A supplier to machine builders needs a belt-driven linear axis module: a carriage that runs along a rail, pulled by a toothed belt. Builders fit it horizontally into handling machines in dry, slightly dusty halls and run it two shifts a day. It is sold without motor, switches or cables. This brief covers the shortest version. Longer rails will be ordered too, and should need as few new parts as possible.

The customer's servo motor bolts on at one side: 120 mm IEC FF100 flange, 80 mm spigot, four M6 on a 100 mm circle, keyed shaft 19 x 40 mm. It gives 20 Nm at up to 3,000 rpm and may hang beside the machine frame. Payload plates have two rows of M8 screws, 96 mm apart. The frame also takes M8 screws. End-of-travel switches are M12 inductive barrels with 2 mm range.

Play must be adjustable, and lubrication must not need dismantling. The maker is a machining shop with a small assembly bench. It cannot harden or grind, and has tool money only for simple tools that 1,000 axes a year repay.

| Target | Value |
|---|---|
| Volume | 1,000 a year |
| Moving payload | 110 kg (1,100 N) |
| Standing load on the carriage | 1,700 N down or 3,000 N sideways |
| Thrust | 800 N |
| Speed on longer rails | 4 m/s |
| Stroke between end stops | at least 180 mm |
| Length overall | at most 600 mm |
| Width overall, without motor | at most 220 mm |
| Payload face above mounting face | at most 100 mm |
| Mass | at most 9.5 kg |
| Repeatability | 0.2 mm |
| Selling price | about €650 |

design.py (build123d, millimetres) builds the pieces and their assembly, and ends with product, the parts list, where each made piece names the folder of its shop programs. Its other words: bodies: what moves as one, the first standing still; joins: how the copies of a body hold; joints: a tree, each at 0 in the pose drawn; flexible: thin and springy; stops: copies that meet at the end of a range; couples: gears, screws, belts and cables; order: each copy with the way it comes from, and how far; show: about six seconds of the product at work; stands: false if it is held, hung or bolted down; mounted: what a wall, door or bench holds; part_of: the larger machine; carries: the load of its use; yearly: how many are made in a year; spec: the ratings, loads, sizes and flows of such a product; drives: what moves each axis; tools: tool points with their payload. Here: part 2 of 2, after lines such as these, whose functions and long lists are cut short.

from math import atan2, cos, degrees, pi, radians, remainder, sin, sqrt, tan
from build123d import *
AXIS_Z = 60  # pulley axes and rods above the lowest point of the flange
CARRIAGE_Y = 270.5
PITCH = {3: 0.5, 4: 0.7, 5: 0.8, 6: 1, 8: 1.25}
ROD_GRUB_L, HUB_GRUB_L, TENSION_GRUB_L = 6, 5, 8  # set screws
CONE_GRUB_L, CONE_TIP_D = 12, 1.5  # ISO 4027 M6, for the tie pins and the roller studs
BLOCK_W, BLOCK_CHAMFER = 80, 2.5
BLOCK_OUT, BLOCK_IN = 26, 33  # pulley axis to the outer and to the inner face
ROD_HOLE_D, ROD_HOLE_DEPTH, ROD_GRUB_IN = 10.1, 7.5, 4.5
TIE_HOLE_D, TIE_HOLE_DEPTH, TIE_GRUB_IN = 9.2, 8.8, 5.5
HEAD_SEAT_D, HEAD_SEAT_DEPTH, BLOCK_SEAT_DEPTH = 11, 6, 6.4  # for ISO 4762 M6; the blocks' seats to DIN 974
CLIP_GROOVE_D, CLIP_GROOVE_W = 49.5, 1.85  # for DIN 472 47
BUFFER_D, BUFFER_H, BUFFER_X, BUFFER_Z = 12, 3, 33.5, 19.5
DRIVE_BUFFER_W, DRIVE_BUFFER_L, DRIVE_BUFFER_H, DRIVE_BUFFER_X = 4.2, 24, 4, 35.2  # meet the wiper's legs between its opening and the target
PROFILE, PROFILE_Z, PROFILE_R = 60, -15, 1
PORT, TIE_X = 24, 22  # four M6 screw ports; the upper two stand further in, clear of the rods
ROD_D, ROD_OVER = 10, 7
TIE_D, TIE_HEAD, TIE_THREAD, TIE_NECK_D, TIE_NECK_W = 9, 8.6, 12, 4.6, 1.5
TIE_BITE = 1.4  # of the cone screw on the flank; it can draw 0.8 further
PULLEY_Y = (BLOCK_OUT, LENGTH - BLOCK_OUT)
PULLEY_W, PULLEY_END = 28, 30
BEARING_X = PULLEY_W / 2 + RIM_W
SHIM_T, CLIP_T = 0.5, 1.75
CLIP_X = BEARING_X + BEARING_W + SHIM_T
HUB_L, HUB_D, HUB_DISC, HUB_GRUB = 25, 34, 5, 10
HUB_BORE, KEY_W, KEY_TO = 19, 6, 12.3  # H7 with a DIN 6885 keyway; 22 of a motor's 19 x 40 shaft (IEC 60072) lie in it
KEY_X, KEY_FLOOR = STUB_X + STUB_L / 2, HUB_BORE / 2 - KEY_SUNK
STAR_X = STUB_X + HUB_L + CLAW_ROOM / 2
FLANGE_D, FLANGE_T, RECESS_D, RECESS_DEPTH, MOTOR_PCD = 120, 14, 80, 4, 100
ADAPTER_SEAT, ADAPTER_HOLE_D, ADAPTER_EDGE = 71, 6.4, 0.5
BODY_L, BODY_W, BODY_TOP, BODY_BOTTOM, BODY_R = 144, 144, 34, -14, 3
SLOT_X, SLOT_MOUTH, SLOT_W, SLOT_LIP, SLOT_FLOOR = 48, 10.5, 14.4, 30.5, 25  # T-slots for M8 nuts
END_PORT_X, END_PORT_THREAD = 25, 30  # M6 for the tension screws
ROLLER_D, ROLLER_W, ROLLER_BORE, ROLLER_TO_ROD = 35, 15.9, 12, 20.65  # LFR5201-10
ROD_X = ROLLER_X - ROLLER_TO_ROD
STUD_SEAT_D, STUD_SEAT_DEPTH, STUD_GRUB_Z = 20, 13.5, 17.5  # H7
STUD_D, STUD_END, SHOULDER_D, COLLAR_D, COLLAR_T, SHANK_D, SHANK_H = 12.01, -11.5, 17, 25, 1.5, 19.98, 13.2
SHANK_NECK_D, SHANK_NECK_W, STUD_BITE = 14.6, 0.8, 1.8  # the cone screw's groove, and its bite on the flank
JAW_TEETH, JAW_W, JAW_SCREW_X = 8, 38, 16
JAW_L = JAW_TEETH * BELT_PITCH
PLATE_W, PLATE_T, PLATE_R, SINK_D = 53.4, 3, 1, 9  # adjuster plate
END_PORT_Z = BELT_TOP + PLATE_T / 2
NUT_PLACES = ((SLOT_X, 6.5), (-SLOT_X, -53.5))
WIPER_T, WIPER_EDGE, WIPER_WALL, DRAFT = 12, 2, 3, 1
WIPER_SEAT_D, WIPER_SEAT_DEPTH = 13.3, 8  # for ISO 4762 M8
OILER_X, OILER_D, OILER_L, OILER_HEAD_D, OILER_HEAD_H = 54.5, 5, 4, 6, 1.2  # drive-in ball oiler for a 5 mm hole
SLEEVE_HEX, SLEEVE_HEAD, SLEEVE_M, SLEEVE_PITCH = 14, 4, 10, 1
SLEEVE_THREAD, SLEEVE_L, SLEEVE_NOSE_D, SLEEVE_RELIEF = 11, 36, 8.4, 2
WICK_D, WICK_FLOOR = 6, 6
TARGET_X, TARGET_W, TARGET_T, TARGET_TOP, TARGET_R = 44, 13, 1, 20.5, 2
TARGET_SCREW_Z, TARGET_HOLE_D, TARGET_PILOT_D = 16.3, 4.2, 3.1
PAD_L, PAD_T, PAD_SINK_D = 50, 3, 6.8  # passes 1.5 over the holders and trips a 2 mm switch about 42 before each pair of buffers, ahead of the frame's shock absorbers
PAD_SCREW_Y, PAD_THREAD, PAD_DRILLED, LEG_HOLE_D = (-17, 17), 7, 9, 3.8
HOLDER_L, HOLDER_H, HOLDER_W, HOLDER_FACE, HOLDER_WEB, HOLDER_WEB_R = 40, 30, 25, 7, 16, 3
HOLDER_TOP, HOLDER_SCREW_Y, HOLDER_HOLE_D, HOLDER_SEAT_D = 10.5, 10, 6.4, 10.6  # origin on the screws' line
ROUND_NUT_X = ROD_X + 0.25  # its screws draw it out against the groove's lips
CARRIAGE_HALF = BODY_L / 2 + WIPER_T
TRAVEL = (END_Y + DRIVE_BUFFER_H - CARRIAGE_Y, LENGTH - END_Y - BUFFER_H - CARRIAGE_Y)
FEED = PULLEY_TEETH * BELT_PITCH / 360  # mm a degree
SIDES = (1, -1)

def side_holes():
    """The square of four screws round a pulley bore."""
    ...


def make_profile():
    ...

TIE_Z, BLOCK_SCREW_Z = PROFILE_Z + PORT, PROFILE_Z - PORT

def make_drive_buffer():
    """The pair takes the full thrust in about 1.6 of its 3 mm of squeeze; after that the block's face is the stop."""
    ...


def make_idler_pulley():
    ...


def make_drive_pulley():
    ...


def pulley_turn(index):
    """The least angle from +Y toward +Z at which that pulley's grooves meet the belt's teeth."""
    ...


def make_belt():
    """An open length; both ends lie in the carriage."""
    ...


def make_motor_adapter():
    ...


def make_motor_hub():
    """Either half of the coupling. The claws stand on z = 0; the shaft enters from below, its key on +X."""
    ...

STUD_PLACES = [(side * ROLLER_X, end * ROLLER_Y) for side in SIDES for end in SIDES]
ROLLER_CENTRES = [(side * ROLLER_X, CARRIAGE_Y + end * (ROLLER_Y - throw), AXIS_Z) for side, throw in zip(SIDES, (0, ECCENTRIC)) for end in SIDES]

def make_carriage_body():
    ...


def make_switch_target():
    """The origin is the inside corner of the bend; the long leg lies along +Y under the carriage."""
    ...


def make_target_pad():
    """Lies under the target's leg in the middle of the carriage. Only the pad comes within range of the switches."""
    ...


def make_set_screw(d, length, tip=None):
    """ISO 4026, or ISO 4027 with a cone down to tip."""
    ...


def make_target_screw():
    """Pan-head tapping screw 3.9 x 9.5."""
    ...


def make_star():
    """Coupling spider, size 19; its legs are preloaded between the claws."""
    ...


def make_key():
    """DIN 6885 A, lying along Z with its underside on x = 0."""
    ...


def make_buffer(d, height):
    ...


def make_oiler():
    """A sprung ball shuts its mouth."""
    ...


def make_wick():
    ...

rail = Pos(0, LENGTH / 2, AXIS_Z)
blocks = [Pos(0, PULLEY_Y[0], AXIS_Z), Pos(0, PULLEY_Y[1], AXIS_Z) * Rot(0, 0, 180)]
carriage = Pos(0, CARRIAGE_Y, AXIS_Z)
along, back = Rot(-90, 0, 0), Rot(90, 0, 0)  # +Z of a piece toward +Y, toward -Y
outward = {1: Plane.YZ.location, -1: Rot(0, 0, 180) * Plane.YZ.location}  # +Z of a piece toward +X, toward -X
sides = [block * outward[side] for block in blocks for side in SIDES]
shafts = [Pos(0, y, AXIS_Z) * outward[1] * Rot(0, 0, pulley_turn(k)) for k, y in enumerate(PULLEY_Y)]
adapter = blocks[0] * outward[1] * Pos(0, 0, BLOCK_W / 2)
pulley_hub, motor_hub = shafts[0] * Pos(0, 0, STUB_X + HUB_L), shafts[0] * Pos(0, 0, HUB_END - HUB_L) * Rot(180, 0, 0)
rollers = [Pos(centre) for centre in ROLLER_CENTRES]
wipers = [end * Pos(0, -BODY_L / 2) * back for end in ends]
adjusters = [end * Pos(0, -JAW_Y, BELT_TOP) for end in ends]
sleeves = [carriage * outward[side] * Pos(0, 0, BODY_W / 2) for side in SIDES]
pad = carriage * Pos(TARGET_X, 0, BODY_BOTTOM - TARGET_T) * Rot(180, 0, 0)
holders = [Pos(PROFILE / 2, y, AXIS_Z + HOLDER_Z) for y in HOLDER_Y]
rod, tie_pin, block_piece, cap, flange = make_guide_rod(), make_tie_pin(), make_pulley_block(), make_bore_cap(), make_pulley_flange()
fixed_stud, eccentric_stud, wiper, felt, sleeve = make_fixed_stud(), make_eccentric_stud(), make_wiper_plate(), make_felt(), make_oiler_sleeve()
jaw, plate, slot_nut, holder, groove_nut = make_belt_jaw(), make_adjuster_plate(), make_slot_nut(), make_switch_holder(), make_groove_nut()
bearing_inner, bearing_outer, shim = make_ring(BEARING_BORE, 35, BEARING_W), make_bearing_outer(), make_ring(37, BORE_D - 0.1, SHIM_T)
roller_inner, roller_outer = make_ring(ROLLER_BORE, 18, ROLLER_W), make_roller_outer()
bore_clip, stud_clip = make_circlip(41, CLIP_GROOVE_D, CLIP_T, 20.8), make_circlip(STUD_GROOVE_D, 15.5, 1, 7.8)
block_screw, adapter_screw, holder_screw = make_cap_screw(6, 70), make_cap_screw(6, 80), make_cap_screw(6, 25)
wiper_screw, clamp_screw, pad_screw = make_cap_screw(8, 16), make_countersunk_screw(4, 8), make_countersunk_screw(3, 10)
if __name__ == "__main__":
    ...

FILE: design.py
    rod_grub, hub_grub, tension_screw = make_set_screw(5, ROD_GRUB_L), make_set_screw(5, HUB_GRUB_L), make_set_screw(6, TENSION_GRUB_L)
    tie_grub, stud_screw = make_set_screw(6, CONE_GRUB_L, CONE_TIP_D), make_set_screw(6, CONE_GRUB_L, CONE_TIP_D)
    oiler, wick, drive_buffer, idler_buffer = make_oiler(), make_wick(), make_drive_buffer(), make_buffer(BUFFER_D, BUFFER_H)

    assembly = Compound(children=[
        rail * Pos(0, 0, PROFILE_Z) * make_profile(),  # Profile-1
        *[rail * Pos(side * ROD_X, 0) * along * rod for side in SIDES],  # Guide rod
        *[b * Pos(side * TIE_X, BLOCK_IN, TIE_Z) * back * tie_pin for b in blocks for side in SIDES],  # Tie pin
        *[b * block_piece for b in blocks],  # Pulley block
        *[b * Pos(side * PORT, BLOCK_SEAT_DEPTH - BLOCK_OUT, BLOCK_SCREW_Z) * back * block_screw for b in blocks for side in SIDES],  # Block screw
        *[b * Pos(0, BLOCK_IN - ROD_GRUB_IN) * outward[side] * Pos(0, 0, ROD_X + ROD_D / 2 + ROD_GRUB_L) * rod_grub for b in blocks for side in SIDES],  # Rod set screw
        *[b * Pos(0, BLOCK_IN - TIE_GRUB_IN, TIE_Z) * outward[side] * Pos(0, 0, TIE_X + TIE_D / 2 - TIE_BITE + CONE_GRUB_L) * tie_grub for b in blocks for side in SIDES],  # Tie set screw
        shafts[0] * make_drive_pulley(),  # Drive pulley-1
        shafts[1] * make_idler_pulley(),  # Idler pulley-1
        *[s * Pos(0, 0, PULLEY_W / 2) * flange for s in sides],  # Pulley flange
        *[s * Pos(0, 0, BEARING_X) * bearing_inner for s in sides],  # Bearing inner ring
        *[s * Pos(0, 0, BEARING_X) * bearing_outer for s in sides],  # Bearing outer ring
        *[s * Pos(0, 0, CLIP_X - SHIM_T) * shim for s in sides],  # Shim
        *[s * Pos(0, 0, CLIP_X + CLIP_GROOVE_W - CLIP_T) * Rot(0, 0, -90) * bore_clip for s in sides],  # Bore circlip
        *[s * Pos(0, 0, BLOCK_W / 2) * Rot(0, 0, 180) * cap for s in sides[1:]],  # Bore cap
        *[blocks[0] * Pos(side * DRIVE_BUFFER_X, BLOCK_IN) * along * drive_buffer for side in SIDES],  # Drive buffer
        *[blocks[1] * Pos(side * BUFFER_X, BLOCK_IN, BUFFER_Z) * back * idler_buffer for side in SIDES],  # Idler buffer
        rail * make_belt(),  # Belt-1
        shafts[0] * Pos(KEY_FLOOR, 0, KEY_X) * make_key(),  # Pulley key-1
        pulley_hub * make_motor_hub(),  # Pulley hub-1
        shafts[0] * Pos(0, 0, STAR_X) * make_star(),  # Coupling star-1
        motor_hub * make_motor_hub(),  # Motor hub-1
        *[h * Pos(tip + HUB_GRUB_L, 0, HUB_GRUB - HUB_L) * outward[1] * hub_grub for h, tip in ((motor_hub, KEY_TO), (pulley_hub, KEY_FLOOR + KEY_W))],  # Hub set screw
        adapter * make_motor_adapter(),  # Motor adapter-1
        *[adapter * Pos(x, y, ADAPTER_SEAT) * adapter_screw for x, y in side_holes()],  # Adapter screw
        carriage * make_carriage_body(),  # Carriage body-1
        *[r * fixed_stud for r in rollers[:2]],  # Fixed stud
        *[r * Rot(0, 0, end * 90) * eccentric_stud for r, end in zip(rollers[2:], SIDES)],  # Eccentric stud
        *[r * Pos(0, 0, -ROLLER_W / 2) * roller_inner for r in rollers],  # Roller inner ring
        *[r * roller_outer for r in rollers],  # Roller outer ring
        *[r * Pos(0, 0, -ROLLER_W / 2 - 1) * Rot(0, 0, 90) * stud_clip for r in rollers],  # Stud circlip
        *[carriage * Pos(x, y, STUD_GRUB_Z) * (along if y > 0 else back) * Pos(0, 0, SHANK_D / 2 - STUD_BITE + CONE_GRUB_L) * stud_screw for x, y in STUD_PLACES],  # Stud screw
        *[a * jaw for a in adjusters],  # Belt jaw
        *[a * plate for a in adjusters],  # Adjuster plate
        *[a * Pos(side * JAW_SCREW_X, 0, PLATE_T - 0.02) * clamp_screw for a in adjusters for side in SIDES],  # Clamp screw
        *[a * Pos(side * END_PORT_X, -JAW_L / 2 - TENSION_GRUB_L, PLATE_T / 2) * back * tension_screw for a in adjusters for side in SIDES],  # Tension screw
        *[w * wiper for w in wipers],  # Wiper plate
        *[w * Pos(side * END_PORT_X, END_PORT_Z, WIPER_T - WIPER_SEAT_DEPTH) * wiper_screw for w in wipers for side in SIDES],  # Wiper screw
        *[w * Pos(side * ROD_X, 0) * Rot(0, 0, 90 - side * 90) * felt for w in wipers for side in SIDES],  # Felt
        *[w * Pos(side * OILER_X, 0, WIPER_T) * oiler for w in wipers for side in SIDES],  # Oiler
        *[s * Pos(0, 0, SLEEVE_HEAD - OILER_HEAD_H) * oiler for s in sleeves],  # Oiler
        *[s * sleeve for s in sleeves],  # Oiler sleeve
        *[s * Pos(0, 0, -WICK_FLOOR) * wick for s in sleeves],  # Wick
        *[carriage * Pos(x, y, SLOT_FLOOR) * slot_nut for x, y in NUT_PLACES],  # Slot nut
        carriage * Pos(TARGET_X, -CARRIAGE_HALF, BODY_BOTTOM) * make_switch_target(),  # Switch target-1
        wipers[0] * Pos(TARGET_X, TARGET_SCREW_Z, WIPER_T + TARGET_T) * make_target_screw(),  # Target screw-1
        pad * make_target_pad(),  # Target pad-1
        *[pad * Pos(0, y, PAD_T - 0.04) * pad_screw for y in PAD_SCREW_Y],  # Pad screw
        *[h * holder for h in holders],  # Switch holder
        *[h * Pos(ROUND_NUT_X - PROFILE / 2, 0) * along * groove_nut for h in holders],  # Groove nut
        *[h * Pos(HOLDER_W - HEAD_SEAT_DEPTH, side * HOLDER_SCREW_Y) * outward[1] * holder_screw for h in holders for side in SIDES],  # Holder screw
    ])


def copies(name, *numbers):
    return [f"{name}-{n}" for n in numbers]


def made(name, material, finish, **more):
    return {name: {"folder": name.lower().replace(" ", "_"), "material": material, "finish": finish, **more}}


TWO, FOUR = (1, 2), (1, 2, 3, 4)
CONE_SCREW = {"material": "bolt steel 23MnB4", "finish": "blackened steel",
              "threads": [{"male": True, "d": 6, "pitch": PITCH[6], "from": [0, 0, 0], "to": [0, 0, (6 - CONE_TIP_D) / 2 - CONE_GRUB_L]}]}
CLEAR, BLACK = "#d9d6d4 anodised aluminium", "#2b282c anodised aluminium"
BEARING = {"bought": "ball bearing 6906-2RS C3 30x47x9", "material": "bearing steel 100Cr6", "finish": "steel"}
ROLLER = {"bought": "track roller bearing LFR5201-10-2Z 12x35x15.9", "material": "bearing steel 100Cr6", "finish": "steel"}
PLUS_X, MINUS_X, PLUS_Y, MINUS_Y, UP, DOWN = [1, 0, 0], [-1, 0, 0], [0, 1, 0], [0, -1, 0], [0, 0, 1], [0, 0, -1]
SIDE_WAYS = {1: PLUS_X, 2: MINUS_X, 3: MINUS_X, 4: PLUS_X}  # the way out of each side of the two blocks
END_WAYS = {1: MINUS_Y, 2: PLUS_Y}
KEY_WAY = [0, cos(radians(pulley_turn(0))), sin(radians(pulley_turn(0)))]


def put(names, way=None, travel=30, **more):
    names = [names] if isinstance(names, str) else names
    return {"put": names, "from": way, "travel": travel, **more} if way else {"put": names}


def block_steps(n, pulley):
    """The bearings are pressed on by their inner rings, up to the flanges. The far circlip and shim go in first, and the pulley slides in against them."""
    near, far = (1, 2) if n == 1 else (4, 3)
    return {"group": f"block {n}", "steps": [
        put(f"Pulley block-{n}"), put(f"Bore circlip-{far}", MINUS_X), put(f"Shim-{far}", PLUS_X, 80),
        {"group": f"pulley {n}", "steps": [put(pulley), *[put(f"Pulley flange-{k}", SIDE_WAYS[k], 55) for k in (near, far)],
                                           *[put([f"Bearing inner ring-{k}", f"Bearing outer ring-{k}"], SIDE_WAYS[k], 50) for k in (near, far)],
                                           *([put("Pulley key-1", KEY_WAY, 10)] if n == 1 else [])]},
        put(f"@pulley {n}", PLUS_X, 80), put(f"Shim-{near}", PLUS_X, 40), put(f"Bore circlip-{near}", PLUS_X, 40),
        # The hub is pressed on with the pulley's far end on an anvil in the open bore, so that the bearings stay unloaded
        *([put("Pulley hub-1", PLUS_X), put("Hub set screw-2", KEY_WAY, 10)] if n == 1 else [])]}


def block_fastening(n):
    pair = (2 * n - 1, 2 * n)
    return [put(f"@block {n}", END_WAYS[n], 30), put(copies("Block screw", *pair), END_WAYS[n], 80),
            *[put([f"Tie set screw-{k}", f"Rod set screw-{k}"], SIDE_WAYS[k], 20) for k in pair]]


def roller_steps(k, stud):
    """The cone screw holds the stud captive; an eccentric's is left slack until the carriage is on the rail."""
    return [{"group": f"roller {k}", "steps": [put(stud), put([f"Roller inner ring-{k}", f"Roller outer ring-{k}"], DOWN), put(f"Stud circlip-{k}", DOWN, 10)]},
            put(f"@roller {k}", DOWN, 45), put(f"Stud screw-{k}", END_WAYS[1 + k % 2], 20)]


def belt_steps():
    """With the carriage pushed aside to the idler block, the belt's ends are laid in the open jaws and clamped. The carriage then runs back over both adjusters."""
    parked = {copy: [0, BLOCK_GAP, 0] for copy in ROLLING}
    return [put(copies("Belt jaw", *TWO), UP, 20, aside=parked), {"put": ["Belt-1"], "in_place": "threaded"},
            put(copies("Adjuster plate", *TWO), UP, 20, aside=parked), put(copies("Clamp screw", *FOUR), UP, 20, aside=parked),
            *[put(copies("Tension screw", 2 * n - 1, 2 * n), END_WAYS[n]) for n in TWO]]


def wiper_steps(n):
    pair = (2 * n - 1, 2 * n)
    return [{"group": f"wiper {n}", "steps": [put(f"Wiper plate-{n}"), put(copies("Oiler", *pair), END_WAYS[n], 10), put(copies("Felt", *pair), END_WAYS[3 - n], 15)]},
            {"put": [f"@wiper {n}"], "path": [[0, 10 * END_WAYS[n][1], 0], [0, 0, 60]]}, put(copies("Wiper screw", *pair), END_WAYS[n])]


STUDS = copies("Fixed stud", *TWO) + copies("Eccentric stud", *TWO)
PULLEYS = {1: "Drive pulley-1", 2: "Drive pulley-1", 3: "Idler pulley-1", 4: "Idler pulley-1"}
BUFFERS = {1: copies("Drive buffer", *TWO), 2: copies("Idler buffer", *TWO)}
ROLLING = ["Carriage body-1", *STUDS, *[c for name in ("Roller inner ring", "Roller outer ring", "Stud circlip", "Stud screw") for c in copies(name, *FOUR)]]
BLOCK_GAP = TRAVEL[1] + WIPER_T  # how far the carriage can go without its wiper plates

product = {
    "name": "Belt-driven linear axis, size 60",
    "yearly": 1000,
    "pieces": {
        **made("Profile", "aluminium 6063-T6", CLEAR, set=True),
        **made("Guide rod", "hardened shaft steel", "polished steel"),
        **made("Tie pin", "alloy steel 42CrMo4", "blackened steel", threads=[{"male": True, "d": 6, "pitch": 1, "from": [0, 0, -2], "to": [0, 0, -TIE_THREAD]}]),
        **made("Pulley block", "aluminium 6063-T6", BLACK),
        **made("Drive pulley", "aluminium 6061-T6", "aluminium"),
        **made("Idler pulley", "aluminium 6061-T6", "aluminium"),
        **made("Pulley flange", "aluminium 6061-T6", "aluminium"),
        **made("Bore cap", "HDPE", "#2b282c plastic"),
        **made("Motor adapter", "aluminium 6061-T6", BLACK),
        **made("Motor hub", "free-cutting steel 11SMnPb30", "blackened steel"),
        **made("Pulley hub", "free-cutting steel 11SMnPb30", "blackened steel", folder="motor_hub"),
        **made("Drive buffer", "rubber NBR", "#2b282c rubber"),
        **made("Carriage body", "aluminium 6061-T6", CLEAR),
        **made("Fixed stud", "alloy steel 42CrMo4", "blackened steel"),
        **made("Eccentric stud", "alloy steel 42CrMo4", "blackened steel"),
        **made("Belt jaw", "steel C45", "blackened steel"),
        **made("Adjuster plate", "structural steel S355", "zinc steel"),
        **made("Wiper plate", "PA6-GF30", "#2b282c plastic"),
        **made("Felt", "felt", "#d8d0bc felt"),
        **made("Oiler sleeve", "free-cutting steel 11SMnPb30", "nickel", threads=[{"male": True, "d": SLEEVE_M, "pitch": SLEEVE_PITCH, "from": [0, 0, -SLEEVE_RELIEF], "to": [0, 0, -SLEEVE_THREAD]}]),
        **made("Slot nut", "free-cutting steel 11SMnPb30", "zinc steel"),
        **made("Switch target", "stainless steel 304", "stainless steel"),
        **made("Target pad", "structural steel S355", "zinc steel"),
        **made("Switch holder", "aluminium 6061-T6", BLACK),
        **made("Groove nut", "free-cutting steel 11SMnPb30", "zinc steel"),
        "Belt": {"bought": "toothed belt HTD 5M-25, open length 1140, polyurethane with steel cords", "material": "TPU", "finish": "#e6d49a plastic", "grams": 129},
        "Bearing inner ring": {**BEARING, "grams": 16},
        "Bearing outer ring": {**BEARING, "grams": 33},
        "Roller inner ring": {**ROLLER, "grams": 18},
        "Roller outer ring": {**ROLLER, "grams": 62},
        "Shim": {"bought": "shim ring DIN 988 37x47x0.5", "material": "spring steel", "finish": "steel"},
        "Bore circlip": {"bought": "circlip DIN 472 47x1.75", "material": "spring steel", "finish": "blackened steel", "flexible": True},
        "Stud circlip": {"bought": "circlip DIN 471 12x1", "material": "spring steel", "finish": "blackened steel", "flexible": True},
        "Coupling star": {"bought": "jaw coupling spider size 19, 64 Shore D", "material": "TPU", "finish": "#3f8f4f plastic"},
        "Pulley key": {"bought": "parallel key DIN 6885 A 6x6x22", "material": "steel C45", "finish": "steel"},
        "Idler buffer": {"bought": "FOOT 12x3", "finish": "#77727a rubber"},
        "Oiler": {"bought": "drive-in ball oiler 5 x 4 with barbed shank", "material": "mild steel S235", "finish": "zinc steel"},
        "Wick": {"bought": "felt wick cord 6 mm", "material": "felt", "finish": "#d8d0bc felt"},
        "Block screw": {"bought": "ISO4762 M6x70", "finish": "zinc steel"},
        "Adapter screw": {"bought": "ISO4762 M6x80", "finish": "zinc steel"},
        "Holder screw": {"bought": "ISO4762 M6x25", "finish": "zinc steel"},
        "Stud screw": {"bought": "cone point set screw ISO 4027 M6x12 with a nylon locking patch", **CONE_SCREW},
        "Wiper screw": {"bought": "ISO4762 M8x16", "finish": "zinc steel"},
        "Clamp screw": {"bought": "ISO10642 M4x8"},
        "Rod set screw": {"bought": "ISO4026 M5x6", "finish": "blackened steel"},
        "Hub set screw": {"bought": "ISO4026 M5x5", "finish": "blackened steel"},
        "Tension screw": {"bought": "ISO4026 M6x8", "finish": "blackened steel"},
        "Tie set screw": {"bought": "cone point set screw ISO 4027 M6x12 with a nylon locking patch", **CONE_SCREW},
        "Pad screw": {"bought": "ISO10642 M3x10", "finish": "zinc steel"},
        "Target screw": {"bought": "TAPPING 3.9x9.5", "finish": "zinc steel"},
    },
    "bodies": {
        "frame": ["Profile-1"],
        "carriage": ["Carriage body-1", *STUDS, "Switch target-1", "Target screw-1", "Target pad-1", *copies("Oiler", *range(1, 7)),
                     *[c for name in ("Roller inner ring", "Stud circlip", "Stud screw", "Clamp screw", "Tension screw", "Wiper screw", "Felt") for c in copies(name, *FOUR)],
                     *[c for name in ("Belt jaw", "Adjuster plate", "Wiper plate", "Oiler sleeve", "Wick", "Slot nut", "Pad screw") for c in copies(name, *TWO)]],
        "drive pulley": ["Drive pulley-1", *copies("Pulley flange", 1, 2), *copies("Bearing inner ring", 1, 2), "Pulley key-1", "Pulley hub-1",
                         "Coupling star-1", "Motor hub-1", *copies("Hub set screw", *TWO)],
        "idler pulley": ["Idler pulley-1", *copies("Pulley flange", 3, 4), *copies("Bearing inner ring", 3, 4)],
        **{f"roller {k}": [f"Roller outer ring-{k}"] for k in FOUR},
    },
    "joins": [
        *[[f"Guide rod-{n}", "Profile-1", "crimp"] for n in TWO],  # the rods are laid in the open seats, and the lips rolled shut on them
        *[[f"{name}-{k}", PULLEYS[k], "press"] for k in FOUR for name in ("Pulley flange", "Bearing inner ring")],
        *[[f"Bearing outer ring-{k}", f"Pulley block-{(k + 1) // 2}", "glue"] for k in FOUR],  # removable bearing retainer
        *[[f"Roller inner ring-{k}", stud, "press"] for k, stud in zip(FOUR, STUDS)],
        *[[f"Bore cap-{k}", f"Pulley block-{n}", "snap"] for k, n in ((1, 1), (2, 2), (3, 2))],
        ["Pulley hub-1", "Drive pulley-1", "press"],
        *[[f"Bore circlip-{k}", f"Pulley block-{(k + 1) // 2}", "snap"] for k in FOUR],
        *[[buffer, f"Pulley block-{n}", "glue"] for n in TWO for buffer in BUFFERS[n]],
        *[[f"Oiler-{k}", f"Wiper plate-{(k + 1) // 2}", "press"] for k in FOUR],
        *[[f"Oiler-{n + 4}", f"Oiler sleeve-{n}", "press"] for n in TWO],
        # Thread locker
        *[[f"Tension screw-{k}", "Carriage body-1", "glue"] for k in FOUR],
        *[[f"Clamp screw-{k}", f"Belt jaw-{(k + 1) // 2}", "glue"] for k in FOUR],
        *[[f"Tie pin-{k}", "Profile-1", "glue"] for k in FOUR],
        ["Hub set screw-2", "Pulley hub-1", "glue"],
        # Loose until the payload is bolted on
        *[[f"Slot nut-{n}", "Carriage body-1", "rests"] for n in TWO],
        # The star's preloaded legs hold the hub only until a motor's shaft carries it
        ["Coupling star-1", "Pulley hub-1", "press"],
        ["Coupling star-1", "Motor hub-1", "press"],
    ],
    "joints": [
        {"name": "travel", "type": "slide", "on": "frame", "moves": "carriage", "at": [0, CARRIAGE_Y, AXIS_Z], "axis": PLUS_Y, "range": list(TRAVEL)},
        {"name": "input", "type": "hinge", "on": "frame", "moves": "drive pulley", "at": [0, PULLEY_Y[0], AXIS_Z], "axis": MINUS_X, "range": [t / FEED for t in TRAVEL]},
        {"name": "idler", "type": "hinge", "on": "frame", "moves": "idler pulley", "at": [0, PULLEY_Y[1], AXIS_Z], "axis": MINUS_X},
        *[{"name": f"roller {k}", "type": "hinge", "on": "carriage", "moves": f"roller {k}", "at": list(at), "axis": UP} for k, at in zip(FOUR, ROLLER_CENTRES)],
    ],
    "drives": [],  # a bare axis: it is sold without motor, switches or cables
    "stops": [{"joint": "travel", "at": TRAVEL[n - 1], "between": [f"Wiper plate-{n}", buffer]} for n in TWO for buffer in BUFFERS[n]],
    "couples": [
        {"follows": "travel", "drive": "input", "ratio": FEED, "between": ["Belt jaw-1", "Drive pulley-1"], "belt": "Belt-1"},
        {"follows": "idler", "drive": "travel", "ratio": 1 / FEED, "between": ["Idler pulley-1", "Belt jaw-2"], "belt": "Belt-1"},
        *[{"follows": f"roller {k}", "drive": "travel", "between": [f"Roller outer ring-{k}", f"Guide rod-{(k + 1) // 2}"], "friction": True} for k in FOUR],
    ],
    "order": [
        put("Profile-1"),
        put("Guide rod-1", PLUS_X, 15), put("Guide rod-2", MINUS_X, 15),
        put("Groove nut-1", MINUS_Y, 130), put("Groove nut-2", PLUS_Y, 130),
        put(copies("Tie pin", 1, 2), MINUS_Y, 20), put(copies("Tie pin", 3, 4), PLUS_Y, 20),
        {"group": "carriage", "steps": [put("Carriage body-1"), *[step for k, stud in zip(FOUR, STUDS) for step in roller_steps(k, stud)]]},
        put("@carriage", PLUS_Y, 330),  # then the eccentrics are turned from below until the rocking stops, and locked from the end faces
        block_steps(1, "Drive pulley-1"), *block_fastening(1),
        block_steps(2, "Idler pulley-1"), *block_fastening(2),
        *belt_steps(),
        put("Slot nut-1", PLUS_Y, 90), put("Slot nut-2", MINUS_Y, 40),
        *wiper_steps(1), *wiper_steps(2),
        *[step for n, way in zip(TWO, (PLUS_X, MINUS_X)) for step in (
            {"group": f"oiler {n}", "steps": [put(f"Oiler sleeve-{n}"), put(f"Oiler-{n + 4}", way, 10), put(f"Wick-{n}", [-way[0], 0, 0], 40)]},
            put(f"@oiler {n}", way, 45))],
        put("Switch target-1", DOWN, 60), put("Target screw-1", MINUS_Y, 15), put("Target pad-1", DOWN, 10), put(copies("Pad screw", *TWO), DOWN, 15),
        put(copies("Switch holder", *TWO), PLUS_X), put(copies("Holder screw", *FOUR), PLUS_X, 35),
        put(BUFFERS[1], PLUS_Y, 10), put(BUFFERS[2], MINUS_Y, 10),
        *[put(f"Bore cap-{k}", SIDE_WAYS[k + 1], 15) for k in (1, 2, 3)],
        put("Coupling star-1", PLUS_X),
        put("Motor hub-1", PLUS_X), put("Hub set screw-1", KEY_WAY, 10),  # tightened through the adapter's neck once the motor is on
        put("Motor adapter-1", PLUS_X, 75), put(copies("Adapter screw", *FOUR), PLUS_X, 95),
    ],
    "show": [{"move": {"input": round(to / FEED)}, "seconds": seconds} for to, seconds in ((80, 1.1), (-80, 1.6), (-25, 0.7), (30, 0.7), (80, 0.7), (0, 1.2))],
    "tools": [{"on": "Carriage body-1", "at": [0, CARRIAGE_Y, AXIS_Z + BODY_TOP], "payload_kg": 110}],
    "carries": [{"on": ["Carriage body-1"], "newtons": 1100}],
    "stands": False,
    "part_of": "handling machine",
    "mounted": copies("Pulley block", *TWO),
    "spec": {
        "grams": 8200,
        "size": [None, None, FLANGE_D],
        "mates": [["Motor adapter-1", f"PCD {MOTOR_PCD}"]],  # IEC 60072 FF100, with a keyed shaft 19 x 40
        "work": [{"drive": "input", "by": "motor", "out": "travel", "travel": TRAVEL[1] - TRAVEL[0], "newtons": 800}],
        "loads": [{"on": "Carriage body-1", "newtons": 1700, "way": DOWN}, {"on": "Carriage body-1", "newtons": 3000, "way": PLUS_X}, {"joint": "input", "newton_metres": 16.5}],
    },
}
